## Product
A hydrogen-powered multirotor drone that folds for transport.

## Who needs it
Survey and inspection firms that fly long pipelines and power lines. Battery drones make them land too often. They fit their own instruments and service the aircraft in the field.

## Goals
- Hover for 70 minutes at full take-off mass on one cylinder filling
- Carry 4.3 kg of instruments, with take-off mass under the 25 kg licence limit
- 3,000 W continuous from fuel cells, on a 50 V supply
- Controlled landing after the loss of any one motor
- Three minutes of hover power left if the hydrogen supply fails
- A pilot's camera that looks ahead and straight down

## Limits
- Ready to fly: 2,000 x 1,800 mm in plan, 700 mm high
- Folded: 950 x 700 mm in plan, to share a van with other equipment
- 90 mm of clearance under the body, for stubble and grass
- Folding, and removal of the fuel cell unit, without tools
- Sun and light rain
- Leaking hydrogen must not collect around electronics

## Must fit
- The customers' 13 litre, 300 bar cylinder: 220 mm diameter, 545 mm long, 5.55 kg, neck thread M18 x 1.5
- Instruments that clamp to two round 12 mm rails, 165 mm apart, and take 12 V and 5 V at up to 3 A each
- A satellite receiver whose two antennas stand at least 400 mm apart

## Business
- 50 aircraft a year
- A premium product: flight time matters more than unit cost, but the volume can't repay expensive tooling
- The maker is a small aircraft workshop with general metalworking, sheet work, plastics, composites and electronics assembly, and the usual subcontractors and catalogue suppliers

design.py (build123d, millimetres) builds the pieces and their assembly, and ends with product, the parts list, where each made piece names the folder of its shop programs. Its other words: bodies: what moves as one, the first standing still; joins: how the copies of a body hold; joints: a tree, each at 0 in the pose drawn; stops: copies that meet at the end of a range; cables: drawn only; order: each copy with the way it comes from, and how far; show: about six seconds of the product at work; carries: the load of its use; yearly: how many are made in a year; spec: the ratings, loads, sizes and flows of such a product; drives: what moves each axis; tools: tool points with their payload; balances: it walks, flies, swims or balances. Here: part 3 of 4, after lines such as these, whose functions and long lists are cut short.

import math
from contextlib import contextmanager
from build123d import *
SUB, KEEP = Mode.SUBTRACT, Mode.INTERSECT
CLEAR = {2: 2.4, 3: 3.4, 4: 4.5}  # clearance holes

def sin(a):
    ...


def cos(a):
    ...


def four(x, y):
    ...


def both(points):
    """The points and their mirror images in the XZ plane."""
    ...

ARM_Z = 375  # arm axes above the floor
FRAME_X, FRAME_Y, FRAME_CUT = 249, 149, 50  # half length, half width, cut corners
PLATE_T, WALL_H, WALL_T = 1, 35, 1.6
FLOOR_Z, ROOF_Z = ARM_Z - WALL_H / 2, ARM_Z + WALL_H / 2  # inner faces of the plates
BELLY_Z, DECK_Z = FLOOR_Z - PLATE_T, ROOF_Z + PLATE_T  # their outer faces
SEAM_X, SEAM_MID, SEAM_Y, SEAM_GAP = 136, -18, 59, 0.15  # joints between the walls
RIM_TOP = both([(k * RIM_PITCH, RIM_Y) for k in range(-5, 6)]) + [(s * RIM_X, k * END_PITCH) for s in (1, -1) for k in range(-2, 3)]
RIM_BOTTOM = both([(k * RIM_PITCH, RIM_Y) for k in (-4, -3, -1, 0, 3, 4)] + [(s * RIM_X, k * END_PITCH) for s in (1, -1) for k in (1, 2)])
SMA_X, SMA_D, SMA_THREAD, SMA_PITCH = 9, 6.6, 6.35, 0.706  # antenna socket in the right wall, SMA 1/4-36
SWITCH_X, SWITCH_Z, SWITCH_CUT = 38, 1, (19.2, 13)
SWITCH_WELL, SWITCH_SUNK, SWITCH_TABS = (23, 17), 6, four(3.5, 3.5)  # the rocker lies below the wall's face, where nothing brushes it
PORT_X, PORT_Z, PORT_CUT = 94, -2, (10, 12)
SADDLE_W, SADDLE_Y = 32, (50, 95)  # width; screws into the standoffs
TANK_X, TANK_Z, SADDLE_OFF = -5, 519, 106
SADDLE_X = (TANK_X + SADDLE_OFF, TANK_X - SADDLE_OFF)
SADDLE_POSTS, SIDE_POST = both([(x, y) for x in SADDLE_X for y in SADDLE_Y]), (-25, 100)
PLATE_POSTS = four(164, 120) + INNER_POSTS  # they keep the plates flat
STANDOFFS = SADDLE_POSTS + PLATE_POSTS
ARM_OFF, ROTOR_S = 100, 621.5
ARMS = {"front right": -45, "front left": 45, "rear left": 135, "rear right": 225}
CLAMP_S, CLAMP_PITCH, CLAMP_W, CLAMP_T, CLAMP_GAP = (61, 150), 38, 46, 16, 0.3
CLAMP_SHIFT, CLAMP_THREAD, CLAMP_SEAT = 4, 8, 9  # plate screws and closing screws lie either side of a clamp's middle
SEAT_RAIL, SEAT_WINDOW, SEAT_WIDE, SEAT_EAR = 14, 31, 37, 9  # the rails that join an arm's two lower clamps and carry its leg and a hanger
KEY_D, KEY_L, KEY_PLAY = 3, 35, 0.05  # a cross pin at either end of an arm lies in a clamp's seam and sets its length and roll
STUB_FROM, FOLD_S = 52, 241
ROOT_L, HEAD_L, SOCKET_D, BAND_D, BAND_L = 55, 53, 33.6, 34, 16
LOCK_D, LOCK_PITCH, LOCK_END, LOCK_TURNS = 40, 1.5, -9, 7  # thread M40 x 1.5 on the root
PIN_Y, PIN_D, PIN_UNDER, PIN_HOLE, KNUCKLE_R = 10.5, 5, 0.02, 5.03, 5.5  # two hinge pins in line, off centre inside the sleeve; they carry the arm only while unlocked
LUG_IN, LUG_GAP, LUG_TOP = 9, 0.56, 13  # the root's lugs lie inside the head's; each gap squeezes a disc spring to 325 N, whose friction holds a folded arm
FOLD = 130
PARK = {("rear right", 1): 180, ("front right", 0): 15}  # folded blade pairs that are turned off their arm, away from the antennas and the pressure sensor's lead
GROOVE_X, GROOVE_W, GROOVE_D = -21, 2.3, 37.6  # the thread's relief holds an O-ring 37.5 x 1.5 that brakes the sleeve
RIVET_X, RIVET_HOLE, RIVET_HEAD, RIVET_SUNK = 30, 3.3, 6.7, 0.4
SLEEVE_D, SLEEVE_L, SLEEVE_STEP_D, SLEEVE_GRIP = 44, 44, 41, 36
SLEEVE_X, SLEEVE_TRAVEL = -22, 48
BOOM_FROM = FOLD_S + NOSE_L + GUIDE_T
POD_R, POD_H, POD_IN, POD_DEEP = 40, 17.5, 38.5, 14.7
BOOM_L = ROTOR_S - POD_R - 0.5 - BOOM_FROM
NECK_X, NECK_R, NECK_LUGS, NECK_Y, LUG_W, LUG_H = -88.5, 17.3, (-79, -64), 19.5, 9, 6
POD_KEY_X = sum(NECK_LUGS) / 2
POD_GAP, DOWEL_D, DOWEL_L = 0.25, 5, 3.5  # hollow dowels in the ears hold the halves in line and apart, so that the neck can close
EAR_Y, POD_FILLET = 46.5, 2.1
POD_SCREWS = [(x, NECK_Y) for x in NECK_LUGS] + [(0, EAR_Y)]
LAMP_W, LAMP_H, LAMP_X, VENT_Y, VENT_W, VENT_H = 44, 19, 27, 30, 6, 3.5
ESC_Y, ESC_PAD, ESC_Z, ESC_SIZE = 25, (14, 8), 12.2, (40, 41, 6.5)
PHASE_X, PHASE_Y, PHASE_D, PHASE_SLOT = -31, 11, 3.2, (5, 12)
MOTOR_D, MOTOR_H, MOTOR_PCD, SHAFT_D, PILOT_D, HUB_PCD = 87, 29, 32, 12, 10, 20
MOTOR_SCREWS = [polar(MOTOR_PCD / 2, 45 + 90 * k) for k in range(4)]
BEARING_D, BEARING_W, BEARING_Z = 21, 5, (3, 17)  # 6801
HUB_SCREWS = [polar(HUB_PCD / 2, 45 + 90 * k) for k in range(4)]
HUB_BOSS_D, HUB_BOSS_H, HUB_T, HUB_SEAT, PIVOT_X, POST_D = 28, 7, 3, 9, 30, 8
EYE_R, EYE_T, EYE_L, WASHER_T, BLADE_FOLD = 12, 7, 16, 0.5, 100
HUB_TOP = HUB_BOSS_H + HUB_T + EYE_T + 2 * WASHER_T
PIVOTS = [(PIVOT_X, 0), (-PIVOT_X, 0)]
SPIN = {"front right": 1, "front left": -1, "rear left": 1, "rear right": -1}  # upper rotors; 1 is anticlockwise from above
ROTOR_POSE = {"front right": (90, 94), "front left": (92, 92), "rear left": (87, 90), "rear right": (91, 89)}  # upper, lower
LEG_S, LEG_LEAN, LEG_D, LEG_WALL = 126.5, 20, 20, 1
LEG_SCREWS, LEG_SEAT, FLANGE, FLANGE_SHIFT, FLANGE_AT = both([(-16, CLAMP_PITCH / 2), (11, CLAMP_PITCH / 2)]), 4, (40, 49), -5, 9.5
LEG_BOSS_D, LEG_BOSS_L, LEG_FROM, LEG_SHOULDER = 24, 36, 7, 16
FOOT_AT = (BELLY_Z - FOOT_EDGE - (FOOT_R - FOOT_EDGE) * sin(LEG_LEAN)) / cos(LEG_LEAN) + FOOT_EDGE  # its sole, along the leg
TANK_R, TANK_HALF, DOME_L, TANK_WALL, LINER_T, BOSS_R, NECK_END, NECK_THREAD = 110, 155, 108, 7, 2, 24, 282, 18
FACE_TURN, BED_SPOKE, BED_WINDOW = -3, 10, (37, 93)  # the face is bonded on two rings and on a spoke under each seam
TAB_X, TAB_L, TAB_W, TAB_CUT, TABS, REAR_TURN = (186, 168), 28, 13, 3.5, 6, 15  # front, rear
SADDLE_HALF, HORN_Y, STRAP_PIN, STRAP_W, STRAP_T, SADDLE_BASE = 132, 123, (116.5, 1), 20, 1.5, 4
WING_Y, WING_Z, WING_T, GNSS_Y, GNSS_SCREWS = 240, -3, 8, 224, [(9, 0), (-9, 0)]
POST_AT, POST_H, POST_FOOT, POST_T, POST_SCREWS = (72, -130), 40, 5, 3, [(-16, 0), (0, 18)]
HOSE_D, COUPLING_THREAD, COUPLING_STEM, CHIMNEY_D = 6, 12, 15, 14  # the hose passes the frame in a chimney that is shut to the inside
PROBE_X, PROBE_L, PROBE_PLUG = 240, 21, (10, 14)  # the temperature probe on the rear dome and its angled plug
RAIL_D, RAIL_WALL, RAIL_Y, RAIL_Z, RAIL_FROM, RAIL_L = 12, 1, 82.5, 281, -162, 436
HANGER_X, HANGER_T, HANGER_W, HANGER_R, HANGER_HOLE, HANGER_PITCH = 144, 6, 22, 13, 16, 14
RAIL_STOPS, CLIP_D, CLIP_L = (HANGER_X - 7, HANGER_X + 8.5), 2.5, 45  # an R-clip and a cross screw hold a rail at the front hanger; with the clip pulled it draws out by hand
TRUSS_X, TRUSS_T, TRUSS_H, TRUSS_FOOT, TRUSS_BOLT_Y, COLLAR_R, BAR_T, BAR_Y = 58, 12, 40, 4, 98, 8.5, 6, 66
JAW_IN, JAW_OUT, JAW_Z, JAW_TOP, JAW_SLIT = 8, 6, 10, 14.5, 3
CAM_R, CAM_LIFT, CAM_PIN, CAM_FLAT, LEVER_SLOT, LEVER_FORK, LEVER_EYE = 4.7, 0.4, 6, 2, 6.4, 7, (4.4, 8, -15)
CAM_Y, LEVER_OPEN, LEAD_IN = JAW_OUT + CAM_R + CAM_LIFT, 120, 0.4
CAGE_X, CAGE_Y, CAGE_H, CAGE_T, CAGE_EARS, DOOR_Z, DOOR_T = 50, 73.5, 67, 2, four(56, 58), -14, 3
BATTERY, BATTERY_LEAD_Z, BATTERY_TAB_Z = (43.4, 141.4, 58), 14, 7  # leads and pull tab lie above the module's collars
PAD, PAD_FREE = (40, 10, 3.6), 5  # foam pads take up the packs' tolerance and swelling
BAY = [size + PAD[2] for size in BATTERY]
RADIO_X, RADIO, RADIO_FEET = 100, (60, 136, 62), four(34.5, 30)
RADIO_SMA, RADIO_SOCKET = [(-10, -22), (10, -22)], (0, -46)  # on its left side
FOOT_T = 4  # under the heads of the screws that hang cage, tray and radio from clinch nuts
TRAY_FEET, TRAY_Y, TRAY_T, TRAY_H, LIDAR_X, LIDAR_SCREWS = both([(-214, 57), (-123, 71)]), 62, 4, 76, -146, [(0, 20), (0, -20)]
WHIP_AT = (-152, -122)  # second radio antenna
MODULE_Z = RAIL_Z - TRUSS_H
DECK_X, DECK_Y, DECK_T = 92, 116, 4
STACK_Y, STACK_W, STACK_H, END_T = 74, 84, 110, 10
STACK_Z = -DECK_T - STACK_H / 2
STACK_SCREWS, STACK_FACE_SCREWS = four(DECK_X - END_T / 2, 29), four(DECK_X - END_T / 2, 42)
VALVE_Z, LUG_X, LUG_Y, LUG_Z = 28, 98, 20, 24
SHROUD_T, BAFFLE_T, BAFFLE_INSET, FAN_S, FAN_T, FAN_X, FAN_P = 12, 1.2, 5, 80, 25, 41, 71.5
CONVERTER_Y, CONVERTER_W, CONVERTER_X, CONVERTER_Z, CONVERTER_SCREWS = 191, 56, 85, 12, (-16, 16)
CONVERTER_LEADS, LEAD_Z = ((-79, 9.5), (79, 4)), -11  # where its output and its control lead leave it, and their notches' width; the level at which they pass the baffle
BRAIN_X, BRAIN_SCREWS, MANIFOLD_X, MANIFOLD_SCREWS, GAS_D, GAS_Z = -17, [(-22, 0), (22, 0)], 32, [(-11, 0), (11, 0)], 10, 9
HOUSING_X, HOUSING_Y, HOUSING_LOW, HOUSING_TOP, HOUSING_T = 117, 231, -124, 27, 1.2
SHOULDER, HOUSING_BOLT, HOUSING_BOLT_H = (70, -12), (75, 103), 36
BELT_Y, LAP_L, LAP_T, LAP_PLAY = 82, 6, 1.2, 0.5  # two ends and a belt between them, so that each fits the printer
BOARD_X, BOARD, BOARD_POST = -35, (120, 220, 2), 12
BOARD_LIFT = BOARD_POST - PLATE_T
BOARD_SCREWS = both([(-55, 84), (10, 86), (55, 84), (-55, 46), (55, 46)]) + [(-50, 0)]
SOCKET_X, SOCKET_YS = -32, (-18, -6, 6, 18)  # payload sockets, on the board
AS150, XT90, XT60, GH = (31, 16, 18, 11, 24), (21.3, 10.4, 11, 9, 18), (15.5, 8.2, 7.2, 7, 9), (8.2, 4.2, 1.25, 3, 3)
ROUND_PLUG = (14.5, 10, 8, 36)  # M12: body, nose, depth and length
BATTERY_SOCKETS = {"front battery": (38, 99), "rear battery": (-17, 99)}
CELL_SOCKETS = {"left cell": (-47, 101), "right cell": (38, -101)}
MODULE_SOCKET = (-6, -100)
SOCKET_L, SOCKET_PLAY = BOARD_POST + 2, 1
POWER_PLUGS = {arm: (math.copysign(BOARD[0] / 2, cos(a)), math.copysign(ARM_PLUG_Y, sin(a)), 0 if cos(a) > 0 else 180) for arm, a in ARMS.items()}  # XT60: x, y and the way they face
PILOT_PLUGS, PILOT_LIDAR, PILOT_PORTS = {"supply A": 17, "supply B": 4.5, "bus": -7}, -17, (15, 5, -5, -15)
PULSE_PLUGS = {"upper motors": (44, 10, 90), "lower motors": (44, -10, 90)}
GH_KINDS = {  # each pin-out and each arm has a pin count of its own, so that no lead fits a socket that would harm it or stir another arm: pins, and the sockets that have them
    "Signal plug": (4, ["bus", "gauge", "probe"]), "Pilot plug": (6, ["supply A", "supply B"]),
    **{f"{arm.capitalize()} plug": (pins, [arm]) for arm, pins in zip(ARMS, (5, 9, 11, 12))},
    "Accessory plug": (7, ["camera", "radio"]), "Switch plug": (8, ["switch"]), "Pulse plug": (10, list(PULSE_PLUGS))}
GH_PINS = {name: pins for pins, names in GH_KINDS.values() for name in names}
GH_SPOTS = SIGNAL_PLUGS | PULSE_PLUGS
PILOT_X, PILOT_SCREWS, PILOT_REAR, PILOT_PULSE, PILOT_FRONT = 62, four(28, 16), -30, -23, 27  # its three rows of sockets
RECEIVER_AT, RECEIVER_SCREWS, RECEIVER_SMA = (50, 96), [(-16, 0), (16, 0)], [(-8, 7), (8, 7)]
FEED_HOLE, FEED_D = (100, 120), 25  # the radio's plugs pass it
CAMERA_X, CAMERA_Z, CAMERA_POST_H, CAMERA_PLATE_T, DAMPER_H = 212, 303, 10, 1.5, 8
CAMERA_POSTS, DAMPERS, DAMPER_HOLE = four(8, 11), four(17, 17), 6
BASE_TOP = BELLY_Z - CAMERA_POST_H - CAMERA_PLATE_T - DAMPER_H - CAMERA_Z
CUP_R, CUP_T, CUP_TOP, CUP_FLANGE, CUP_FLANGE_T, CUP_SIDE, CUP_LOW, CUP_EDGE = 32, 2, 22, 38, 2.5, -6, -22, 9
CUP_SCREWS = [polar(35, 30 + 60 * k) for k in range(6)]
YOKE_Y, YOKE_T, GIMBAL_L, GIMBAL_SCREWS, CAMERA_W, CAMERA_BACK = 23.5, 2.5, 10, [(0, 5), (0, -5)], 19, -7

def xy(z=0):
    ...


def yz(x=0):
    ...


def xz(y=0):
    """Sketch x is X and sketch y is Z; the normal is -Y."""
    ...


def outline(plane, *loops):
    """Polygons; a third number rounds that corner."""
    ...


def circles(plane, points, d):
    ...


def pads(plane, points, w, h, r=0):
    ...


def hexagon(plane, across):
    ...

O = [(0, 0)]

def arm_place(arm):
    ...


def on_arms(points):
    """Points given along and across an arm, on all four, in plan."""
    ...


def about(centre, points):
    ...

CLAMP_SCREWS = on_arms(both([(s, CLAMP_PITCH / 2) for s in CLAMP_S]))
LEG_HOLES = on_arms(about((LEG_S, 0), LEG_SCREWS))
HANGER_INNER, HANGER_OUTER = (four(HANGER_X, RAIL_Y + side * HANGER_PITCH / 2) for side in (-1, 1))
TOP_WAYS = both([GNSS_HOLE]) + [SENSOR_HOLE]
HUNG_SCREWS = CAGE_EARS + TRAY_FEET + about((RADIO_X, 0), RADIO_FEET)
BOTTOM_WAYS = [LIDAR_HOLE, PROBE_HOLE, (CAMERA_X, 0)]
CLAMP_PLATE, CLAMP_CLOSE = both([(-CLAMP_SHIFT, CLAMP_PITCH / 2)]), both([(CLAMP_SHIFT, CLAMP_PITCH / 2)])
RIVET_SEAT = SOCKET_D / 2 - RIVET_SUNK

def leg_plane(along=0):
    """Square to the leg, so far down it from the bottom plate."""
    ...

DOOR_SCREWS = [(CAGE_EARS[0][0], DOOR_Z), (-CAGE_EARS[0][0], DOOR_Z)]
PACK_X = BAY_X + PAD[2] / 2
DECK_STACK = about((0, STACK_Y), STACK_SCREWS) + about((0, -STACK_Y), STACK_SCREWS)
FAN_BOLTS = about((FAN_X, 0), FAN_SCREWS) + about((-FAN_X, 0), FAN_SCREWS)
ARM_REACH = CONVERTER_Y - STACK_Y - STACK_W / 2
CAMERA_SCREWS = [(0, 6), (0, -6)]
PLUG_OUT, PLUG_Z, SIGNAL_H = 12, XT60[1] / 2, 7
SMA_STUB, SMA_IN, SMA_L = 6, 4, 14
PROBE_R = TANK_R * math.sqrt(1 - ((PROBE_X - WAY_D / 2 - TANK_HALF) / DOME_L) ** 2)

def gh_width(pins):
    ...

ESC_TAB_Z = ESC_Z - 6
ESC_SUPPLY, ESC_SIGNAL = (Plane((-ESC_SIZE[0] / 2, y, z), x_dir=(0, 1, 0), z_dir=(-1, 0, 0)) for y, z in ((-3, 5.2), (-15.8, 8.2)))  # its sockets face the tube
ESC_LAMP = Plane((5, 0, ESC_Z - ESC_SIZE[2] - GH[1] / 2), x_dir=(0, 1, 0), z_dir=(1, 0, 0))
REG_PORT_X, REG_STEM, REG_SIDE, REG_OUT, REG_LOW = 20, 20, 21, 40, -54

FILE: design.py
def radio_blade(root, droop, length):
    with BuildPart() as blade_:
        for along, w, h in ((-6, 10, 9), (15, 12, 8), (length - 20, 13, 6), (length, 10, 3)):
            with BuildSketch(Plane(Vector(root) + Vector(0, -cos(droop), -sin(droop)) * along, x_dir=(1, 0, 0), z_dir=(0, -cos(droop), -sin(droop)))):
                RectangleRounded(w, h, 0.45 * h)
        loft(ruled=True)
    return blade_.part


ELBOW_OUT, ELBOW_DOWN = 15, 16


def make_sma_elbow():
    """The origin is on the wall's outer face; SMA 1/4-36."""
    with BuildPart() as elbow:
        extrude(circles(xz(8), O, SMA_THREAD), ELBOW_OUT + 8)
        extrude(hexagon(xz(), 8), 2)
        extrude(hexagon(xz(-5), 8), 5)
        extrude(pads(xy(4), [(0, -ELBOW_OUT)], 7.5, 7.5, 1), -8)
        extrude(circles(xy(), [(0, -ELBOW_OUT)], SMA_THREAD), -ELBOW_DOWN - 5)
        extrude(circles(xy(-7), [(0, -ELBOW_OUT)], 10), 8 - ELBOW_DOWN)  # collar
    return elbow.part


def make_side_antenna():
    with BuildPart() as antenna:
        extrude(circles(xy(), O, 13), -16)
        extrude(circles(xy(), O, 8), -27)
        add(radio_blade((0, 0, -27), 11, 152))
        extrude(circles(xy(), O, SMA_THREAD), -5, mode=SUB)
    return antenna.part


def make_belly_antenna():
    with BuildPart() as antenna:
        extrude(circles(xy(), O, SMA_THREAD), 6)
        extrude(circles(xy(), O, 12), -20)
        extrude(circles(xy(), O, 8), -28)
        add(radio_blade((0, 0, -28), 4, 126))
    return antenna.part


def make_switch():
    w, h = SWITCH_CUT
    with BuildPart() as switch:
        extrude(pads(xz(), O, 21, 15, 1), 2)
        extrude(pads(xz(), O, w - 4.4, h - 0.3), -11)
        for side in (1, -1):  # sprung catches
            catch = [(-2.2, 11), (-2.2, 10), (-0.9, 10), (-0.9, WALL_T - 1), (-0.1, WALL_T - 1), (-0.1, WALL_T), (0.5, WALL_T), (-0.1, WALL_T + 3), (-0.1, 11)]
            extrude(outline(xy(), [(side * (w / 2 + x), y) for x, y in catch]), 2, both=True)
        extrude(outline(xy(), [(-8, -1), (-8, -2.3), (7, -5), (8, -1)]), 5, both=True)
        extrude(pads(xz(11), SWITCH_TABS, 0.8, 4.8), -6)
    return switch.part


def make_service_port():
    w, h = PORT_CUT
    with BuildPart() as port:
        extrude(pads(xz(), O, w - 0.1, h - 0.1), -14)
        extrude(pads(xz(WALL_T), O, w + 3, h + 3), -2)
        extrude(pads(xz(), O, w - 2, h - 2), -8, mode=SUB)
    return port.part


def make_payload_socket():
    """XT30; the origin is on the board's underside."""
    with BuildPart() as socket:
        extrude(pads(xy(), O, 11.4, 6.4, 1.5), -SOCKET_L)
        extrude(outline(xy(), [(-5, -2.5, 0.5), (3.5, -2.5), (5, -1), (5, 1), (3.5, 2.5), (-5, 2.5, 0.5)]), -SOCKET_L - 8)
        extrude(circles(xy(-SOCKET_L - 8), [(2.5, 0), (-2.5, 0)], 2), 6, mode=SUB)
    return socket.part


def cased(size, screws, r=3, d=3):
    """A cased unit that stands on z = 0, with tapped holes from below."""
    with BuildPart() as case:
        extrude(pads(xy(), O, size[0], size[1], r), size[2])
        extrude(circles(xy(), screws, d), 2 * d, mode=SUB)
    return case.part


PILOT, RECEIVER, LIDAR, BRAIN, MANIFOLD = (70, 48, 11), (44, 32, 12), (22, 48, 34), (56, 24, 16), (30, 14, 22)


def make_flight_controller():
    with BuildPart() as pilot:
        add(cased(PILOT, PILOT_SCREWS))
        extrude(pads(xy(PILOT[2]), O, 38, 38, 4), 19)  # damped inertial units
        extrude(pads(xy(PILOT[2]), [(PILOT_REAR, PILOT_LIDAR)] + [(PILOT_FRONT, y) for y in PILOT_PORTS], 5, 9), -4, mode=SUB)  # sockets
        for x, names in ((PILOT_REAR, PILOT_PLUGS), (PILOT_PULSE, PULSE_PLUGS)):
            for name in names:
                extrude(pads(xy(PILOT[2]), [(x, GH_SPOTS[name][1])], 5, gh_width(GH_PINS[name]) + 0.8), -4, mode=SUB)
    return pilot.part


def make_receiver():
    with BuildPart() as receiver:
        add(cased(RECEIVER, RECEIVER_SCREWS))
        extrude(circles(xz(-RECEIVER[1] / 2), RECEIVER_SMA, SMA_THREAD), SMA_STUB)
    return receiver.part


def make_rangefinder():
    with BuildPart() as lidar:
        add(cased(LIDAR, LIDAR_SCREWS))
        extrude(circles(xy(), both([(0, 7)]), 12), -2)
    return lidar.part


def make_radio():
    x, y, h = RADIO
    with BuildPart() as radio:
        extrude(pads(xy(-FOOT_T), O, x, y, 14), -h)
        extrude(pads(xy(), both([(0, RADIO_FEET[0][1])]), 2 * RADIO_FEET[0][0] + 9, 12, 3), -FOOT_T)  # flanges
        extrude(circles(xy(), RADIO_FEET, CLEAR[3]), -FOOT_T, mode=SUB)
        extrude(circles(xz(y / 2), RADIO_SMA, SMA_THREAD), -SMA_STUB)
        extrude(circles(xz(y / 2), [RADIO_SOCKET], ROUND_PLUG[1]), ROUND_PLUG[2], mode=SUB)
        extrude(pads(yz(x / 2), [(0, -14 - 8 * k) for k in range(6)], 84, 3), -2, mode=SUB)  # cooling ribs
        extrude(pads(xz(-y / 2), [(12, -40), (12, -56)], 7, 4, 4), -4, mode=SUB)
    return radio.part


def make_battery():
    with BuildPart() as pack:
        extrude(pads(xz(), [(0, BATTERY[2] / 2)], BATTERY[0], BATTERY[2], 4), BATTERY[1] / 2, both=True)
        extrude(pads(xy(BATTERY_TAB_Z), [(0, BATTERY[1] / 2)], 20, 44, 3), 1)  # pull tab
    return pack.part


SENSE_H = 6


def make_stack_cells():
    x = DECK_X - END_T
    with BuildPart() as cells:
        extrude(pads(yz(), O, STACK_W - 4, STACK_H - 16), x, both=True)
        extrude(pads(xz(), [(6 * k - 75, 0) for k in range(26)], 2.5, STACK_H - 30), STACK_W, both=True, mode=SUB)  # air channels
        extrude(pads(xy(STACK_H / 2 - 8), O, 24, 8, 1), SENSE_H)  # monitor of its temperature and cell voltages
    return cells.part


VALVE_AT = [(DECK_X - END_T / 2, VALVE_Z), (END_T / 2 - DECK_X, -VALVE_Z)]


def make_stack_frame():  # end plates, tie rods and current collectors
    with BuildPart() as frame:
        for side in (1, -1):
            extrude(pads(yz(side * DECK_X), O, STACK_W, STACK_H, 3), -side * END_T)
            extrude(pads(yz(side * DECK_X), [(LUG_Y, LUG_Z)], 6, 12), side * (LUG_X + 4 - DECK_X))
        extrude(circles(yz(), four(15, STACK_H / 2 - 4.5), 4), DECK_X + 5, both=True)
        for side in (1, -1):
            extrude(circles(yz(side * DECK_X), four(15, STACK_H / 2 - 4.5), 7.5), side * 3.2)
        extrude(circles(xy(STACK_H / 2), STACK_SCREWS, 4), -8, mode=SUB)
        extrude(circles(xz(STACK_W / 2), STACK_FACE_SCREWS, 3), 8, mode=SUB)
        extrude(circles(xz(-STACK_W / 2), VALVE_AT, 5), -8, mode=SUB)  # gas ports, M5
    return frame.part


VALVE_L, VALVE_PORT = 40, 14


def make_gas_valve():
    with BuildPart() as valve:
        extrude(circles(xy(), O, 5), -5)
        extrude(hexagon(xy(), 14), 14)
        extrude(circles(xy(14), O, 16), VALVE_L - 14)
        extrude(circles(yz(), [(0, 8)], 8), VALVE_PORT)
    return valve.part


def make_fan_frame():
    with BuildPart() as frame:
        extrude(pads(xy(), O, FAN_S, FAN_S, 4), FAN_T)
        extrude(circles(xy(), O, FAN_S - 4), FAN_T, mode=SUB)
        extrude(circles(xy(FAN_T), O, 35), -3)
        extrude(pads(xy(FAN_T), O, FAN_S - 2, 4), -3)
        extrude(pads(xy(FAN_T), O, 4, FAN_S - 2), -3)
        extrude(circles(xy(), four(FAN_P / 2, FAN_P / 2), 4.3), FAN_T, mode=SUB)
    return frame.part


def make_fan_rotor():
    with BuildPart() as rotor:
        extrude(circles(xy(1), O, 35), FAN_T - 4.4)
        for k in range(7):
            with Locations(Rot(0, 0, 360 / 7 * k) * Pos(26, 0, 11.3) * Rot(50, 0, 0)):
                Box(21.5, 22, 1.2)
    return rotor.part


FIN_TOP, FIN_X, GLAND_H = 42, 71, 3


def make_converter():
    with BuildPart() as converter:
        extrude(pads(xy(), O, 2 * CONVERTER_X, CONVERTER_W, 2), 8, both=True)
        for k in range(15):
            extrude(outline(yz(10 * k - FIN_X), [(-CONVERTER_W / 2, 0), (CONVERTER_W / 2, 0), (CONVERTER_W / 2, FIN_TOP, 18), (-CONVERTER_W / 2, FIN_TOP)]), 2)
        for side in (1, -1):
            extrude(outline(xz(-12), [(side * x, z) for x, z in ((78, 7), (84, 7), (84, 8), (LUG_X + 4, 8), (LUG_X + 4, 17), (78, 17))]), 4)  # input lugs
            extrude(circles(yz(side * CONVERTER_X), [(y, 0) for y in CONVERTER_SCREWS], 3), -side * 8, mode=SUB)
        for x, width in CONVERTER_LEADS:
            extrude(pads(xy(8), [(x, 0)], width + 1, 7, 2), GLAND_H)
    return converter.part


def make_cell_controller():
    return cased(BRAIN, BRAIN_SCREWS)


GAS_OUT = 8.5


def make_manifold():
    with BuildPart() as block:
        add(cased(MANIFOLD, MANIFOLD_SCREWS, 1))
        extrude(circles(xy(), O, GAS_D), -DECK_T - GAS_Z - GAS_D / 2 - 1)  # the inlet's elbow
        extrude(circles(xz(), [(0, -DECK_T - GAS_Z)], GAS_D - 0.5), -GAS_OUT)
    return block.part


def make_tilt_stator():
    with BuildPart() as stator:
        extrude(circles(xy(), O, 17), 4)
        extrude(circles(xy(), O, 15), 6.5)
        extrude(circles(xy(), O, 3), GIMBAL_L - 0.5)
        extrude(circles(xy(), GIMBAL_SCREWS, 2), 3.5, mode=SUB)
    return stator.part


def make_tilt_rotor():
    with BuildPart() as rotor:
        extrude(circles(xy(4.2), O, 17.5), GIMBAL_L - 4.2)
        extrude(circles(xy(), O, 15.4), 6.7, mode=SUB)
        extrude(circles(xy(), O, 3.04), GIMBAL_L, mode=SUB)
        extrude(circles(xy(), GIMBAL_SCREWS, 2), GIMBAL_L, mode=SUB)
    return rotor.part


def make_camera():
    with BuildPart() as camera:
        extrude(pads(yz(CAMERA_BACK), O, CAMERA_W, CAMERA_W, 2), 12)
        extrude(circles(yz(), O, 14), 15)
        extrude(circles(yz(15), O, 9), -1, mode=SUB)
        extrude(circles(yz(CAMERA_BACK), CAMERA_SCREWS, 2), 4, mode=SUB)
    return camera.part


# ---- Every copy's place, in the order of assembly
PLACES, BODIES, JOINS, JOINTS, STOPS, DRIVES, CABLES, STEPS = {}, {"frame": []}, [], [], [], [], [], [[]]
UP, DOWN, AHEAD, ASTERN, LEFT, RIGHT = (0, 0, 1), (0, 0, -1), (1, 0, 0), (-1, 0, 0), (0, 1, 0), (0, -1, 0)
HERE = Location()


def point(at, *p):
    return [round(v, 4) for v in (at * Pos(*p)).position]


def heading(at, way):
    return [round(v, 6) for v in (at * Pos(way)).position - at.position]


def facing(at, p, way):
    """A place at p whose z runs along way."""
    return at * Plane(p, z_dir=way).location


def place(name, at, body="frame"):
    PLACES.setdefault(name, []).append(at)
    copy = f"{name}-{len(PLACES[name])}"
    BODIES.setdefault(body, []).append(copy)
    return copy


def put(copies, way=None, travel=0):
    STEPS[-1].append({"put": copies, "from": list(way), "travel": travel} if STEPS[-1] else {"put": copies})


def fit(name, at, way=UP, travel=50, body="frame"):
    """Places one copy, or a list of them, and puts them in as one step."""
    copies = [place(name, a, body) for a in (at if isinstance(at, list) else [at])]
    put(copies, way, travel)
    return copies if isinstance(at, list) else copies[0]


@contextmanager
def aside(name, way, travel):
    """What is put in within this block is built aside and goes in as one."""
    STEPS.append([])
    yield
    steps = STEPS.pop()
    STEPS[-1] += [{"group": name, "steps": steps}, {"put": ["@" + name], "from": list(way), "travel": travel}]


def drive_in(name, at, points, way, body="frame"):
    """Screws, nuts or inserts at these points; they come from the side that way names."""
    length = int(name.rpartition("x")[2]) if "x" in name else 6
    return fit(name, [facing(at, p, way) for p in points], heading(at, way), length + 4, body)


def level(points, z):
    return [(x, y, z) for x, y in points]


def upright(points, y):
    return [(x, y, z) for x, z in points]


def join(copies, other, how):
    JOINS.extend([copy, other, how] for copy in ([copies] if isinstance(copies, str) else copies))


def inserts(piece, at, points, way, d=3):
    join(drive_in(f"Insert M{d}", at, points, way), piece, "press")  # they are knurled and melted in


def plug_in(name, at, socket, body="frame", then=None):
    """A plug comes along its own z; then: a further move, where there is no room to go on."""
    plug = place(name, at, body)
    if then:
        STEPS[-1].append({"put": [plug], "path": [heading(at, (0, 0, then[0])), then[1]]})
    else:
        put([plug], heading(at, UP), 14)
    join(plug, socket, "press")


def hinge(name, on, at, axis, **more):
    JOINTS.append({"name": name, "type": "hinge", "on": on, "moves": name, "at": point(at, 0, 0, 0), "axis": heading(at, axis), **more})


def route(d, corners, at=HERE, body="frame"):
    """Points and headings along straight runs that are joined by bends of 3.3 diameters."""
    p = [Vector(point(at, *c)) for c in corners]
    ways = [(b - a).normalized() for a, b in zip(p, p[1:])]
    spots = [(p[0], ways[0])]
    for corner, before, after in zip(p[1:], ways, ways[1:]):
        lead = max(d, 3.3 * d * math.tan(math.radians(before.get_angle(after)) / 2))
        spots += [(corner - before * lead, before), (corner + after * lead, after)]
    spots.append((p[-1], ways[-1]))
    kept = [s for k, s in enumerate(spots) if k in (0, len(spots) - 1) or (s[0] - spots[k - 1][0]).dot(s[1]) > 0.5 and (p[-1] - s[0]).length > 0.5]
    return [[body, [round(v, 2) for v in spot], [round(v, 4) for v in way]] for spot, way in kept]


def cable(d, colour, corners, at=HERE, body="frame", then=(), end_on=None):
    through = route(d, corners, at, body) + list(then)
    through[-1][0] = end_on or through[-1][0]
    CABLES.append({"d": d, "finish": colour + " rubber", "through": through})


def lead(cores, corners, end_on=None, supply=True):
    """Thin cores side by side: supply, return and, as a third, the signal."""
    for k, colour in enumerate(("red", "black", "white")[not supply:][:cores]):
        shift, p = Vector(1, 1, 1) * 0.75 * (k - (cores - 1) / 2), [Vector(c) for c in corners]
        first, last = (p[1] - p[0]).normalized(), (p[-1] - p[-2]).normalized()
        cable(1, colour, [tuple(v) for v in (p[0] + shift - first * shift.dot(first), *[c + shift for c in p[1:-1]], p[-1] + shift - last * shift.dot(last))], end_on=end_on)


def lay_frame():
    mid = Pos(0, 0, ARM_Z)
    over, round_, back = Rot(180, 0, 0), Rot(0, 0, 180), Rot(0, 180, 0)
    plate = fit("Bottom plate", Pos(0, 0, BELLY_Z))
    join(fit("Clinch nut", [Pos(x, y, FLOOR_Z) for x, y in HUNG_SCREWS], UP, 10), plate, "press")
    join(fit("Clinch standoff", [Pos(BOARD_X + x, y, BELLY_Z) for x, y in BOARD_SCREWS], DOWN, 15), plate, "press")
    walls = [("Corner wall", turn, (SEAM_X, FRAME_X, SEAM_Y, FRAME_Y)) for turn in (HERE, over, round_, back)]
    walls += [("End wall", turn, (SEAM_X, FRAME_X, -SEAM_Y, SEAM_Y)) for turn in (HERE, round_)]
    walls += [("Rear side wall", turn, (-SEAM_X, SEAM_MID, SEAM_Y, FRAME_Y)) for turn in (HERE, over)]
    walls += [("Front side wall", HERE, (SEAM_MID, SEAM_X, SEAM_Y, FRAME_Y)), ("Port wall", HERE, (SEAM_MID, SEAM_X, -FRAME_Y, -SEAM_Y))]
    for k, (name, turn, (x0, x1, y0, y1)) in enumerate(walls):
        def own(points):
            return [p for p in points if x0 < point(turn, *p)[0] < x1 and y0 < point(turn, *p)[1] < y1]

        with aside(f"wall {k + 1}", UP, 50):
            piece = fit(name, mid * turn)
            inserts(piece, HERE, level(own(RIM_TOP), ROOF_Z), UP)
            inserts(piece, HERE, level(own(RIM_BOTTOM), FLOOR_Z), DOWN)
            if name == "Port wall":
                face = mid * Pos(0, -FRAME_Y)
                join(fit("Arming switch", face * Pos(SWITCH_X, SWITCH_SUNK, SWITCH_Z), RIGHT, 30), piece, "snap")
                join(fit("Service port", face * Pos(PORT_X, 0, PORT_Z), LEFT, 25), piece, "glue")
                fit("Antenna elbow", face * Pos(SMA_X, 0), RIGHT, 15)
                fit("Antenna nut", facing(face, (SMA_X, WALL_T, 0), LEFT), LEFT, 15)
    drive_in("Screw M3x6", HERE, level(RIM_BOTTOM, BELLY_Z), DOWN)
    fit("Arm seat", [arm_place(arm) * Pos(LEG_S, 0) for arm in ARMS])
    fit("Frame standoff", [Pos(x, y, FLOOR_Z) for x, y in STANDOFFS])
    drive_in("Screw M3x8", HERE, level(CLAMP_SCREWS + STANDOFFS, BELLY_Z), DOWN)
    return plate


def on_board(x, y, turn):
    return Location((BOARD_X + x, y, FLOOR_Z + BOARD_LIFT + BOARD[2]), (0, 0, turn))


def source_mouth(spot):
    """The mouth of one of the sockets under the frame."""
    return Pos(BOARD_X + spot[0], spot[1], FLOOR_Z + BOARD_LIFT - SOCKET_L) * Rot(180, 0, 0)


RECEIVER_PLUGS = [facing(Pos(*RECEIVER_AT, FLOOR_Z), (x, -RECEIVER[1] / 2 - SMA_STUB, z), RIGHT) for x, z in RECEIVER_SMA]
RADIO_PLUGS = [facing(Pos(RADIO_X, 0, BELLY_Z), (x, RADIO[1] / 2 + SMA_STUB, z), LEFT) for x, z in RADIO_SMA]
RADIO_MOUTH = facing(Pos(RADIO_X, 0, BELLY_Z), (RADIO_SOCKET[0], RADIO[1] / 2, RADIO_SOCKET[1]), LEFT)


def lay_avionics(plate):
    board, sockets = Pos(BOARD_X, 0, FLOOR_Z + BOARD_LIFT), {}
    fit("Flight controller", Pos(PILOT_X, 0, FLOOR_Z))
    fit("Positioning receiver", Pos(*RECEIVER_AT, FLOOR_Z))
    drive_in("Screw M3x6", HERE, level(about((PILOT_X, 0), PILOT_SCREWS) + about(RECEIVER_AT, RECEIVER_SCREWS), BELLY_Z), DOWN)
    fit("SMA plug", RECEIVER_PLUGS, RIGHT, 8)
    with aside("power board", UP, 60):
        pcb = fit("Power board", board)
        join(fit("Payload socket", [board * Pos(SOCKET_X, y) for y in SOCKET_YS], DOWN, 10), pcb, "solder")
        for name, spots in (("Battery socket", BATTERY_SOCKETS), ("Supply socket", CELL_SOCKETS), ("Module socket", {"module": MODULE_SOCKET})):
            sockets |= zip(spots, fit(name, [board * Pos(*spot) for spot in spots.values()], DOWN, 10))
        join(list(sockets.values()), pcb, "solder")
        for name, spots in [("Power plug", POWER_PLUGS.values())] + [(kind, [GH_SPOTS[n] for n in names]) for kind, (_, names) in GH_KINDS.items()]:
            join(fit(name, [on_board(*spot) for spot in spots], UP, 10), pcb, "solder")  # only the socket is soldered; its plug pulls out
    drive_in("Screw M3x8", board, level(BOARD_SCREWS, BOARD[2]), UP)
    join(fit("Feed grommet", Pos(*FEED_HOLE, BELLY_Z + PLATE_T / 2), UP, 10), plate, "snap")
    join(fit("Small grommet", [Pos(x, y, BELLY_Z + PLATE_T / 2) for x, y in BOTTOM_WAYS], UP, 10), plate, "snap")
    fit("Belly antenna", Pos(*WHIP_AT, BELLY_Z), DOWN, 15)
    fit("Antenna nut", Pos(*WHIP_AT, FLOOR_Z), UP, 15)
    return sockets


def lay_camera():
    at = Pos(CAMERA_X, 0, CAMERA_Z)
    motor = at * Pos(0, YOKE_Y) * Rot(90, 0, 0)
    shelf = BASE_TOP + DAMPER_H
    with aside("camera", DOWN, 40):
        base = fit("Camera base", at)
        inserts(base, at, level(CUP_SCREWS, CUP_TOP), DOWN, 2)
        with aside("tilt drive", DOWN, 40):
            stator, rotor = place("Tilt motor stator", motor), place("Tilt motor rotor", motor, "camera tilt")
            put([stator, rotor])
            fit("Camera cradle", at, RIGHT, 15, "camera tilt")
            drive_in("Screw M2x5", at, upright(GIMBAL_SCREWS, YOKE_Y - GIMBAL_L - 2), RIGHT, "camera tilt")
            fit("Camera", at, AHEAD, 25, "camera tilt")
            drive_in("Screw M2x5", at, [(CAMERA_BACK - 2, y, z) for y, z in CAMERA_SCREWS], ASTERN, "camera tilt")
        drive_in("Screw M2x5", at, upright(GIMBAL_SCREWS, YOKE_Y + YOKE_T), LEFT)
        dampers = fit("Damper", [at * Pos(x, y, BASE_TOP + DAMPER_H / 2) for x, y in DAMPERS], UP, 10)
        with aside("camera shelf", UP, 15):
            plate = fit("Camera plate", at * Pos(0, 0, shelf))
            fit("Short standoff", [at * Pos(x, y, shelf + CAMERA_PLATE_T) for x, y in CAMERA_POSTS], UP, 15)
            drive_in("Screw M3x5", at, level(CAMERA_POSTS, shelf), DOWN)
        join(dampers, base, "snap")
        join(dampers, plate, "snap")
        fit("Camera cup", at, DOWN, 45)
        drive_in("Screw M2x6", at, level(CUP_SCREWS, CUP_TOP - CUP_FLANGE_T), DOWN)
    hinge("camera tilt", "frame", at, LEFT, range=[-25, 90])
    DRIVES.append({"joint": "camera tilt", "by": [stator, rotor], "rated": 0.004, "peak": 0.007, "speed": 120, "brake": False})


def lay_underside():
    belly = Pos(0, 0, BELLY_Z)
    legs = [arm_place(arm) * Pos(LEG_S, 0, BELLY_Z - ARM_Z) for arm in ARMS]
    sockets = fit("Leg socket", legs, DOWN, 20)
    drive_in("Screw M3x12", HERE, level(LEG_HOLES, BELLY_Z - LEG_SEAT), DOWN)
    grommets = []
    for k, (x, y) in enumerate(four(HANGER_X, RAIL_Y)):
        with aside(f"hanger {k + 1}", DOWN, 20):
            hanger = fit("Hanger", Pos(x, y, RAIL_Z))
            grommets.append(fit("Rail grommet", facing(HERE, (x, y, RAIL_Z), AHEAD), AHEAD, 15))
            join(grommets[-1], hanger, "snap")
    with aside("battery cage", DOWN, 20):
        cage = fit("Battery cage", belly)
        inserts(cage, belly, upright(DOOR_SCREWS, CAGE_Y), LEFT)
        roof = [Plane((s * PACK_X, y, CAGE_T - CAGE_H + BAY[2]), x_dir=AHEAD, z_dir=DOWN) for s in (1, -1) for _, y in both([(0, CAGE_Y - CAGE_T - PAD[1] / 2)])]
        divider = [Plane((s * CAGE_T / 2, y, -36), x_dir=UP, z_dir=(s, 0, 0)) for s in (1, -1) for y in (55, -55)]
        join(fit("Foam pad", [belly * plane.location for plane in roof + divider], LEFT, 2 * CAGE_Y + 10), cage, "glue")
    with aside("rear tray", DOWN, 20):
        fit("Rear tray", belly)
        fit("Rangefinder", belly * Pos(LIDAR_X, 0, 3 - TRAY_H), UP, 80)
        drive_in("Screw M3x8", belly, level(about((LIDAR_X, 0), LIDAR_SCREWS), -TRAY_H), DOWN)
    radio = fit("Radio", belly * Pos(RADIO_X, 0), DOWN, 20)
    drive_in("Screw M3x8", belly, level(HUNG_SCREWS, -FOOT_T), DOWN)
    fit("SMA plug", RADIO_PLUGS, LEFT, 10)
    plug_in("Radio plug", RADIO_MOUTH, radio)
    lay_camera()
    drive_in("Screw M3x25", HERE, level(HANGER_INNER, FLOOR_Z + SEAT_RAIL), UP)
    drive_in("Screw M3x8", HERE, level(HANGER_OUTER, FLOOR_Z), UP)
    drive_in("Screw M3x6", HERE, level(about((CAMERA_X, 0), CAMERA_POSTS), FLOOR_Z), UP)
    return list(zip(ARMS, legs, sockets)), grommets


def rotor_place(arm, k):
    """The mounting face of the upper (0) or lower (1) motor, turned as its propeller stands."""
    return arm_place(arm) * Pos(ROTOR_S, 0) * Rot(0, 0, ROTOR_POSE[arm][k]) * Rot(180 * k, 0, 0) * Pos(0, 0, POD_H)


def rotor_name(arm, k):
    return f"{arm} {('upper', 'lower')[k]} rotor"


def lay_pod_half(arm, k):
    body, rotor = arm + " fold", rotor_name(arm, k)
    at = arm_place(arm) * Pos(ROTOR_S, 0) * Rot(180 * k, 0, 0)
    face, out = at * Pos(0, 0, POD_H), heading(at, UP)
    with aside(rotor + " drive", out, 40):
        half = fit("Pod half", at, body=body)
        join(fit("Phase bush", at * Pos(PHASE_X, PHASE_Y, POD_DEEP), heading(at, DOWN), 20, body), half, "glue")
        unit = [place("Motor base", face, body), place("Motor stator", face, body), *[place("Motor bearing", face * Pos(0, 0, z), body) for z in BEARING_Z],
                place("Motor bell", rotor_place(arm, k), rotor)]
        put(unit, out, 20)
        drive_in("Button screw M4x8", at, level(MOTOR_SCREWS, POD_DEEP), DOWN, body)
        esc = fit("Speed controller", at, heading(at, DOWN), 20, body)
        drive_in("Screw M3x6", at, level(both([(0, ESC_Y)]), ESC_Z - 1.5), DOWN, body)
        for name, plane, size in [("Lead plug", ESC_SIGNAL, GH), ("Controller plug", ESC_SUPPLY, XT60)] + [("Lead plug", ESC_LAMP, GH)] * k:  # plugged while the half lies open
            plug_in(name, at * plane.location, esc, body, (size[3], heading(at, (0, 0, -20))))
    hinge(rotor, body, arm_place(arm) * Pos(ROTOR_S, 0, (1 - 2 * k) * POD_H), UP)
    DRIVES.append({"joint": rotor, "by": [unit[1], unit[-1]], "rated": 2, "peak": 3, "speed": 22800, "brake": False})
    for j in (-1, 0, 1):  # phases
        y = PHASE_Y + j * (PHASE_D + 0.2)
        cable(PHASE_D, "black", [(-ESC_SIZE[0] / 2, y, ESC_TAB_Z), (PHASE_X, y, ESC_TAB_Z), (PHASE_X, y, POD_H + 7)], at, body)
    return half


def lay_arm(arm):
    at, body, lock = arm_place(arm), arm + " fold", arm + " lock"
    fold, pod = at * Pos(FOLD_S, 0), at * Pos(ROTOR_S, 0)
    out, home = heading(at, AHEAD), heading(at, ASTERN)
    with aside(arm + " arm", out, 180):
        root = fit("Fold root", fold)
        ring = fit("O-ring", facing(fold, (GROOVE_X + GROOVE_W / 2, 0, 0), AHEAD), out, 30)
        head = fit("Fold head", fold, out, 20, body)
        for turn in (0, 180):
            knuckle = fold * Pos(0, PIN_Y) * Rot(turn, 0, 0)
            spring = fit("Disc spring", knuckle * Pos(0, 0, LUG_IN + LUG_GAP / 2), heading(at, LEFT), 15, body)
            join(fit("Hinge pin", knuckle * Pos(0, 0, LUG_TOP), heading(knuckle, UP), 20, body), head, "glue")  # retaining compound, so that it turns in the root's lug only
        join(fit("Wire guide", fold * Rot(0, 180, 0), home, 50), root, "glue")
        join(fit("Wire guide", fold, out, 50, body), head, "glue")
        stub = fit("Stub tube", at * Pos(STUB_FROM, 0), home, 50)
        boom = fit("Arm tube", at * Pos(BOOM_FROM, 0), out, 50, body)
        join(stub, root, "glue")
        join(boom, head, "glue")
        for side in (1, -1):
            put([place("Rivet", facing(fold, (x, side * RIVET_SEAT, 0), (0, side, 0)), on) for x, on in ((-RIVET_X, "frame"), (RIVET_X, body))], heading(at, (0, side, 0)), 12)
        sleeve = fit("Lock sleeve", fold * Pos(SLEEVE_X, 0), out, BOOM_L + HEAD_L, lock)
        join(fit("Key pin", facing(pod, (POD_KEY_X, -KEY_L / 2, 0), LEFT), heading(at, LEFT), KEY_L + 5, body), boom, "glue")
        lower = lay_pod_half(arm, 1)
        with aside(arm + " lamp", UP, 30):
            lens = fit("Green lens" if "front" in arm else "Red lens", pod, body=body)
            join(fit("Lamp board", pod * Plane((LAMP_X, 0, 0), x_dir=RIGHT, z_dir=AHEAD).location, home, 10, body), lens, "glue")
        fit("Hollow dowel", [pod * Pos(x, y, -DOWEL_L / 2) for x, y in both([(0, EAR_Y)])], UP, 10, body)
        upper = lay_pod_half(arm, 0)
        join(lens, lower, "glue")
        for half in (lower, upper):
            join(boom, half, "clamp")
        for turn in (0, 180):
            drive_in("Screw M3x12", pod * Rot(turn, 0, 0), level(POD_SCREWS, LUG_H), UP, body)
    inboard = (0, -math.copysign(1, sin(2 * ARMS[arm])), 0)
    join(fit("Key pin", facing(at, (CLAMP_S[0], -KEY_L / 2, 0), LEFT), heading(at, inboard), CLAMP_W), stub, "glue")
    # The sleeve is captive on the folding half, where it turns and slides as far as the pod; its first turns are on the root's thread.
    run = ROTOR_S + NECK_X - (FOLD_S + SLEEVE_X + SLEEVE_L)
    JOINTS.append({"name": lock, "type": "turn-slide", "on": body, "moves": lock, "at": point(fold, 0, 0, 0), "axis": out, "range": [0, run], "holds_by": [ring, sleeve]})
    STOPS.extend({"joint": lock + ".slide", "at": s, "between": [sleeve, other]} for s, other in ((0, head), (run, upper)))
    hinge(body, "frame", fold * Pos(0, PIN_Y), UP, range=[0, FOLD], holds_by=[spring, root], after=stowed(arm))
    STOPS.extend({"joint": body, "at": a, "between": [head, root]} for a in (0, FOLD))
    return stub


def stowed(arm):
    """What is done before an arm folds: its sleeve is run off and its blades lie along it."""
    pose = {arm + " lock.slide": SLEEVE_TRAVEL, arm + " lock.turn": 360 * LOCK_TURNS}
    for k in (0, 1):
        pose[rotor_name(arm, k)] = 90 - ROTOR_POSE[arm][k] + PARK.get((arm, k), 0)
        pose |= {f"{rotor_name(arm, k)} blade 1": 90, f"{rotor_name(arm, k)} blade 2": -90}
    first = {"front right": "front left", "rear left": "rear right"}.get(arm)  # the arm that makes room for it
    return pose | (stowed(first) | {first + " fold": FOLD} if first else {})

def lay_propeller(arm, k):
    rotor, at = rotor_name(arm, k), rotor_place(arm, k) * Pos(0, 0, MOTOR_H)
    out, bed, blades = heading(at, UP), HUB_BOSS_H + HUB_T, []
    hub = place("Hub", at, rotor)
    for j, (x, y) in enumerate(PIVOTS):
        eye = at * Pos(x, y, bed + WASHER_T + EYE_T / 2) * Rot(180 * k, 0, 0) * Rot(0, 0, 180 * j)
        name = f"{rotor} blade {j + 1}"
        blades.append((name, eye, place("Blade ccw" if SPIN[arm] * (1 - 2 * k) > 0 else "Blade cw", eye, name)))
    washers = [place("Blade washer", at * Pos(x, y, z), rotor) for z in (HUB_TOP - WASHER_T, bed) for x, y in PIVOTS]
    bolts = [place(name, facing(at, (x, y, z), way), rotor) for name, z, way in (("Blade bolt", HUB_TOP + HUB_T, UP), ("Blade nut", HUB_BOSS_H, DOWN)) for x, y in PIVOTS]
    put([hub, place("Hub cap", at * Pos(0, 0, HUB_TOP), rotor), *washers, *bolts, *[copy for _, _, copy in blades]], out, 20)
    drive_in("Screw M3x14", at, level(HUB_SCREWS, HUB_SEAT), UP, rotor)  # through the cap's windows
    for (name, eye, copy), washer in zip(blades, washers):
        hinge(name, rotor, eye, UP, range=[-BLADE_FOLD, BLADE_FOLD], holds_by=[washer, copy])
        STOPS.extend({"joint": name, "at": a, "between": [copy, hub]} for a in (-BLADE_FOLD, BLADE_FOLD))


COUPLING = Location((*POST_AT, DECK_Z + POST_H), (0, 0, -135))


def lay_top():
    post = Pos(*POST_AT, DECK_Z)
    with aside("top plate", UP, 30):
        plate = fit("Top plate", Pos(0, 0, ROOF_Z))
        join(fit("Small grommet", [Pos(x, y, ROOF_Z + PLATE_T / 2) for x, y in TOP_WAYS], UP, 10), plate, "snap")
        fit("Hose post", post)
        drive_in("Screw M3x12", post, level(POST_SCREWS, POST_FOOT), UP)
        drive_in("Lock nut M3", post, level(POST_SCREWS, -PLATE_T), DOWN)
        fit("Hose coupling", COUPLING, UP, 20)
        STEPS[-1].append({"put": [place("Coupling nut", post * Pos(0, 0, POST_H - POST_T - 4))], "path": [[0, 0, -COUPLING_STEM], [-20, -20, 0]]})
    drive_in("Screw M3x6", HERE, level(RIM_TOP, DECK_Z), UP)
    drive_in("Screw M3x8", HERE, level(CLAMP_SCREWS + PLATE_POSTS, DECK_Z), UP)


def converter_place(side):
    return Rot(0, 0, 90 - 90 * side) * Pos(0, CONVERTER_Y, MODULE_Z + STACK_Z + CONVERTER_Z)


def lay_stack(side):
    at = Pos(0, 0, MODULE_Z) * Rot(0, 0, 90 - 90 * side)
    stack = at * Pos(0, STACK_Y, STACK_Z)
    shroud, out = stack * Pos(0, STACK_W / 2), heading(at, LEFT)
    with aside(f"stack {side:+}", DOWN, 30):
        put([place("Stack frame", stack), place("Stack cells", stack)])
        fit("Gas valve", [stack * Plane((x, -STACK_W / 2, z), x_dir=(-x, 0, 0), z_dir=RIGHT).location for x, z in VALVE_AT], heading(at, RIGHT), 10)
        with aside(f"shroud {side:+}", out, 20):
            inserts(fit("Shroud", shroud), shroud, upright(FAN_BOLTS, SHROUD_T), LEFT)
        drive_in("Screw M3x18", shroud, upright(STACK_FACE_SCREWS, SHROUD_T), LEFT)
        for j, x in enumerate((FAN_X, -FAN_X)):
            name, fan = f"{'left' if side > 0 else 'right'} fan {j + 1}", shroud * Pos(x, SHROUD_T) * Rot(-90, 0, 0)
            unit = [place("Fan frame", fan), place("Fan rotor", fan, name)]
            put(unit, out, 90)
            hinge(name, "frame", fan, UP)
            DRIVES.append({"joint": name, "by": unit, "rated": 0.01, "peak": 0.012, "speed": 54000, "brake": False})
        drive_in("Screw M3x30", shroud, upright(FAN_BOLTS, SHROUD_T + FAN_T), LEFT)
        fit("Converter", converter_place(side), out, 70)
        for s in (1, -1):
            drive_in("Screw M3x10", shroud, [(s * (CONVERTER_X + 4), ARM_REACH + y, CONVERTER_Z) for y in CONVERTER_SCREWS], (s, 0, 0))


def lay_module():
    at = Pos(0, 0, MODULE_Z)
    with aside("fuel cell module", DOWN, 100):
        fit("Module deck", at)
        fit("Cell controller", at * Pos(BRAIN_X, 0), UP, 10)
        drive_in("Screw M3x8", at, level(about((BRAIN_X, 0), BRAIN_SCREWS), -DECK_T), DOWN)
        fit("Gas manifold", at * Pos(MANIFOLD_X, 0, -DECK_T) * Rot(180, 0, 0), DOWN, 25)
        drive_in("Screw M3x8", at, level(about((MANIFOLD_X, 0), MANIFOLD_SCREWS), 0), UP)
        for side in (1, -1):
            lay_stack(side)
        drive_in("Screw M4x10", at, level(DECK_STACK, 0), UP)
        trusses = fit("Truss", [Pos(x, 0, RAIL_Z) for x in (TRUSS_X, -TRUSS_X)], UP, 10)
        drive_in("Screw M4x8", at, level(four(TRUSS_X, TRUSS_BOLT_Y), TRUSS_FOOT), UP)
        for k, (x, y) in enumerate(four(TRUSS_X, RAIL_Y + CAM_Y)):
            name, pivot = f"clamp lever {k + 1}", Pos(x, y, RAIL_Z + JAW_Z) * Rot(0, 0, 0 if y > 0 else 180)
            with aside(name, heading(pivot, LEFT), 20):
                lever = fit("Lever", pivot, body=name)
                fit("Lever pin", pivot * Rot(-90, 0, 0), AHEAD, 15)
            drive_in("Screw M3x20", pivot, [(0, CAM_FLAT, 0)], LEFT)
            hinge(name, "frame", pivot, AHEAD, range=[0, LEVER_OPEN], holds_by=[lever, trusses[x < 0]])
            STOPS.extend({"joint": name, "at": a, "between": [lever, trusses[x < 0]]} for a in (0, LEVER_OPEN))
        fit("Housing end", at, LEFT, HOUSING_Y + 10)
        fit("Housing belt", at, RIGHT, HOUSING_Y + BELT_Y + 10)
        fit("Housing end", at * Rot(0, 0, 180), RIGHT, HOUSING_Y + 10)
        drive_in("Screw M4x40", at, level(four(*HOUSING_BOLT), HOUSING_BOLT_H), UP)
    return trusses


REAR_BUMPER = Pos(TANK_X, 0, TANK_Z) * Rot(0, 0, 180) * Rot(REAR_TURN, 0, 0)
PROBE = Pos(TANK_X - PROBE_X, 0, TANK_Z - PROBE_R) * Rot(180, 0, 0)
BATTERIES = {name: Pos(s * PACK_X, CAGE_Y - PAD[2] - BATTERY[1] / 2, BELLY_Z + CAGE_T - CAGE_H) for name, s in zip(BATTERY_SOCKETS, (1, -1))}
GNSS_PLUGS = [Pos(SADDLE_X[0], side * GNSS_Y, TANK_Z + WING_Z - WING_T - SMA_STUB) * Rot(180, 0, 0) for side in (1, -1)]
SENSOR_MOUTH = Pos(TANK_X + NECK_END + REG_PORT_X, 0, TANK_Z + REG_LOW) * Rot(180, 0, 0)


def lay_cylinder():
    tank = Pos(TANK_X, 0, TANK_Z)
    front, rear = (Pos(x, 0, TANK_Z) for x in SADDLE_X)
    fit("Rear saddle", rear, UP, 10)
    for turn in (0, 180):
        half = front * Rot(0, 0, turn)
        with aside(f"front saddle {turn}", UP, 60):
            fit("Front saddle", half)
            fit("Positioning antenna", half * Pos(0, GNSS_Y, WING_Z), UP, 15)
            drive_in("Screw M3x12", half, level(about((0, GNSS_Y), GNSS_SCREWS), WING_Z - WING_T), DOWN)
    drive_in("Screw M3x12", HERE, level(SADDLE_POSTS, DECK_Z + SADDLE_BASE), UP)
    fit("SMA plug", GNSS_PLUGS, DOWN, 10)
    with aside("cylinder", UP, 130):
        put(unit := [place(name, tank) for name in ("Cylinder wrap", "Cylinder liner", "Cylinder boss")])
        join(unit[2], unit[0], "glue")  # the cylinder's maker winds the boss in with resin
        join(bumper := fit("Rear bumper", REAR_BUMPER, ASTERN, 140), unit[0], "glue")
        join(fit("Temperature probe", PROBE, heading(PROBE, UP), 30), bumper, "glue")
        join(bumper := fit("Front bumper", tank, AHEAD, 140), unit[0], "glue")
        join(fit("Bumper face", [tank * Rot(90 * k + FACE_TURN, 0, 0) for k in range(4)], AHEAD, 60), bumper, "glue")
        fit("Regulator", tank * Pos(NECK_END, 0), AHEAD, 30)
        fit("Outlet fitting", facing(tank, (NECK_END + REG_PORT_X, -REG_SIDE, 0), RIGHT), RIGHT, 15)
        fit("Relief valve", facing(tank, (NECK_END + REG_PORT_X, REG_SIDE, 0), LEFT), LEFT, 15)
    fit("Sensor plug", SENSOR_MOUTH, DOWN, 10)
    fit("Strap", [rear, front * Rot(0, 0, 180)], UP, 130)
    pins = both([(0, STRAP_PIN[0])])
    drive_in("Screw M4x40", HERE, [(x + SADDLE_W / 2, y, TANK_Z + STRAP_PIN[1]) for x in SADDLE_X for _, y in pins], AHEAD)
    drive_in("Lock nut M4", HERE, [(x - SADDLE_W / 2, y, TANK_Z + STRAP_PIN[1]) for x in SADDLE_X for _, y in pins], ASTERN)


def lay_out():
    sockets = lay_avionics(lay_frame())
    legs, grommets = lay_underside()
    stubs = [lay_arm(arm) for arm in ARMS]
    caps = fit("Clamp cap", [arm_place(arm) * Pos(s + CLAMP_SHIFT, 0) for arm in ARMS for s in CLAMP_S], UP, 25)
    drive_in("Screw M3x16", HERE, level(on_arms([(s + CLAMP_SHIFT + x, y) for s in CLAMP_S for x, y in CLAMP_CLOSE]), ARM_Z + CLAMP_SEAT), UP)
    for k, cap in enumerate(caps):
        join(stubs[k // len(CLAMP_S)], cap, "clamp")
    lay_top()
    for arm, at, socket in legs:
        down = heading(at, leg_plane().z_dir)
        join(leg := fit("Leg", at * leg_plane(LEG_FROM).location * Rot(0, -90, 0), down, 40), socket, "glue")
        join(fit("Front foot" if "front" in arm else "Rear foot", at * leg_plane(FOOT_AT).location * Rot(180, 0, 0), down, 40), leg, "press")
    trusses = lay_module()
    for side, pair in ((1, grommets[:2]), (-1, grommets[2:])):
        clip_x, stop_x = RAIL_STOPS
        with aside(f"rail {side:+}", AHEAD, RAIL_L + 20):
            rail = fit("Rail", Pos(RAIL_FROM, side * RAIL_Y, RAIL_Z))
            for x, way in ((RAIL_FROM, ASTERN), (RAIL_FROM + RAIL_L, AHEAD)):
                join(fit("Rail plug", facing(HERE, (x, side * RAIL_Y, RAIL_Z), way), way, 12), rail, "press")
            drive_in("Screw M3x18", HERE, [(stop_x, side * (RAIL_Y + RAIL_D / 2), RAIL_Z)], (0, side, 0))  # the rail is pushed in as far as this screw, which stays in it
            drive_in("Lock nut M3", HERE, [(stop_x, side * (RAIL_Y - RAIL_D / 2), RAIL_Z)], (0, -side, 0))
        join(fit("Rail clip", Plane((clip_x, side * RAIL_Y, RAIL_Z), x_dir=(0, side, 0), z_dir=(side, 0, 0)).location, (0, -side, 0), 30), rail, "clamp")
        join(trusses, rail, "clamp")
        join(pair, rail, "press")
    for name, spot in CELL_SOCKETS.items():
        plug_in("Supply plug", source_mouth(spot), sockets[name])
    plug_in("Module plug", source_mouth(MODULE_SOCKET), sockets["module"])
    door = Pos(0, CAGE_Y, BELLY_Z)
    fit("Battery", list(BATTERIES.values()), LEFT, 200)
    with aside("battery door", LEFT, 100):
        piece = fit("Battery door", door)
        join(fit("Foam pad", [door * Plane((s * PACK_X, 0, -30), x_dir=AHEAD, z_dir=RIGHT).location for s in (1, -1)], RIGHT, 10), piece, "glue")
    drive_in("Screw M3x8", door, upright(DOOR_SCREWS, DOOR_T), LEFT)
    for name, spot in BATTERY_SOCKETS.items():
        plug_in("Battery plug", source_mouth(spot), sockets[name])
    fit("Side antenna", Pos(SMA_X, -FRAME_Y - ELBOW_OUT, ARM_Z - ELBOW_DOWN), DOWN, 15)
    lay_cylinder()
    for arm in ARMS:
        for k in (0, 1):
            lay_propeller(arm, k)
        wire_arm(arm)
    wire_supply()
    wire_module()
    wire_frame()
    lay_hose()


# ---- Wiring
# Bus, 50 V, 60 A steady and 234 A for seconds, on the power board. All its sources plug in under the frame.
#   Two converters, 30 A each, by 12 AWG and XT90. Two batteries, 117 A each at most, fused at 100 A, by 8 AWG and AS150U (150 A).
#   Each battery feeds the bus through a Hall sensor and an ideal diode. While the fuel cells have power to spare, a fused switching charger of its own
#   refills it with 2 A (0.8 C), which tapers to none at 4.12 V a cell.
#   Each arm takes a 12 AWG PTFE pair in braided sleeving on an XT60 (13 A in hover, 15 A with the full payload, 58 A at peak). It forks in the tube
#   to the XT60 plugs of two 60 A speed controllers, which coast and never brake; each drives a motor by three phases.
# 50 V, fused at 3 A, from the bus by the module's M12 plug: the cell controller, so that the batteries start the stacks.
#   12 V, 6 A, from it: four fans and four gas valves. It reads each stack's temperature and cell voltages, and switches and reads each converter.
# Five step-down converters on the board, 5 A for the payload's two and 3 A for the others, each behind its own fuse:
#   5 V A and 5 V B: the flight controller's two supply plugs, which also bring it each battery's current and voltage; either alone keeps it and the pulse gates up.
#   5 V B, fused at 0.2 A each: the cylinder's temperature probe and the regulator's pressure sensor.
#   12 V: radio; fused at 1 A, camera and tilt motor.
#   12 V and 5 V for the payload, fused at 4 A: two sockets each, and nothing else.
# 5 V from the flight controller: positioning receiver and rangefinder. 5 V from each lower speed controller: the pod's lamp.
# The flight controller sets the tilt motor by one core; the camera's video goes to the radio by a coaxial lead.
# Each speed controller has a twisted pair of its own for its pulses, with its own gate and resistor on the board, so a damaged core stops one motor only.
#   The upper and the lower four come from the flight controller by separate plugs and pass separate chips.
# A CAN bus joins the flight controller to the cell controller, probe and pressure sensor. Pin 1, the controller's own 5 V, is open on its bus and pulse plugs.
# The board's JST GH sockets differ by their pin-out: CAN 4 pins, the arms' pulses 5, 9, 11 and 12, the flight controller's supplies 6, 12 V 7, the switch 8, pulses in 10.
# Stop: each pole of the arming switch alone keeps the gates open, and they ride through 0.2 s without either; with both off no pulse reaches a motor.
#   The flight controller reads both poles. The stacks run with the rotors disarmed; their valves fall shut on its command, or when the module's plug is pulled.
POWER_D, BATTERY_D, BRANCH_D, SIGNAL_D, PULSE_D, POLES = 4, 6.3, 3.2, 2, 2.5, ((1, "red"), (-1, "black"))
LANE_Z, DUCT_Z = ROOF_Z - 6.5, MODULE_Z + 8  # levels at which the signal leads cross the frame and the module
WAVE_L, WAVE_H, FORK_X = 22, 9.5, -106  # beyond the fold the wires lie in waves, which give the slack to fold the arm and to plug an open pod


def waves(start, count, y):
    return [(start + WAVE_L * k, y, WAVE_H * (-1) ** (k + 1) * (0 < k <= count)) for k in range(count + 2)]


def from_plug(name, z=LANE_Z):
    """A signal lead's first corners: up out of its plug."""
    x, y, top = point(on_board(*GH_SPOTS[name]), 0, 0, SIGNAL_H)
    return [(x, y, top), (x, y, z)]


def from_pilot(x, y, z):
    return [(PILOT_X + x, y, FLOOR_Z + PILOT[2] - 4), (PILOT_X + x, y, z)]


def pole(name, sign):
    return point(on_board(*POWER_PLUGS[name]), PLUG_OUT, -sign * XT60[2] / 2, PLUG_Z)
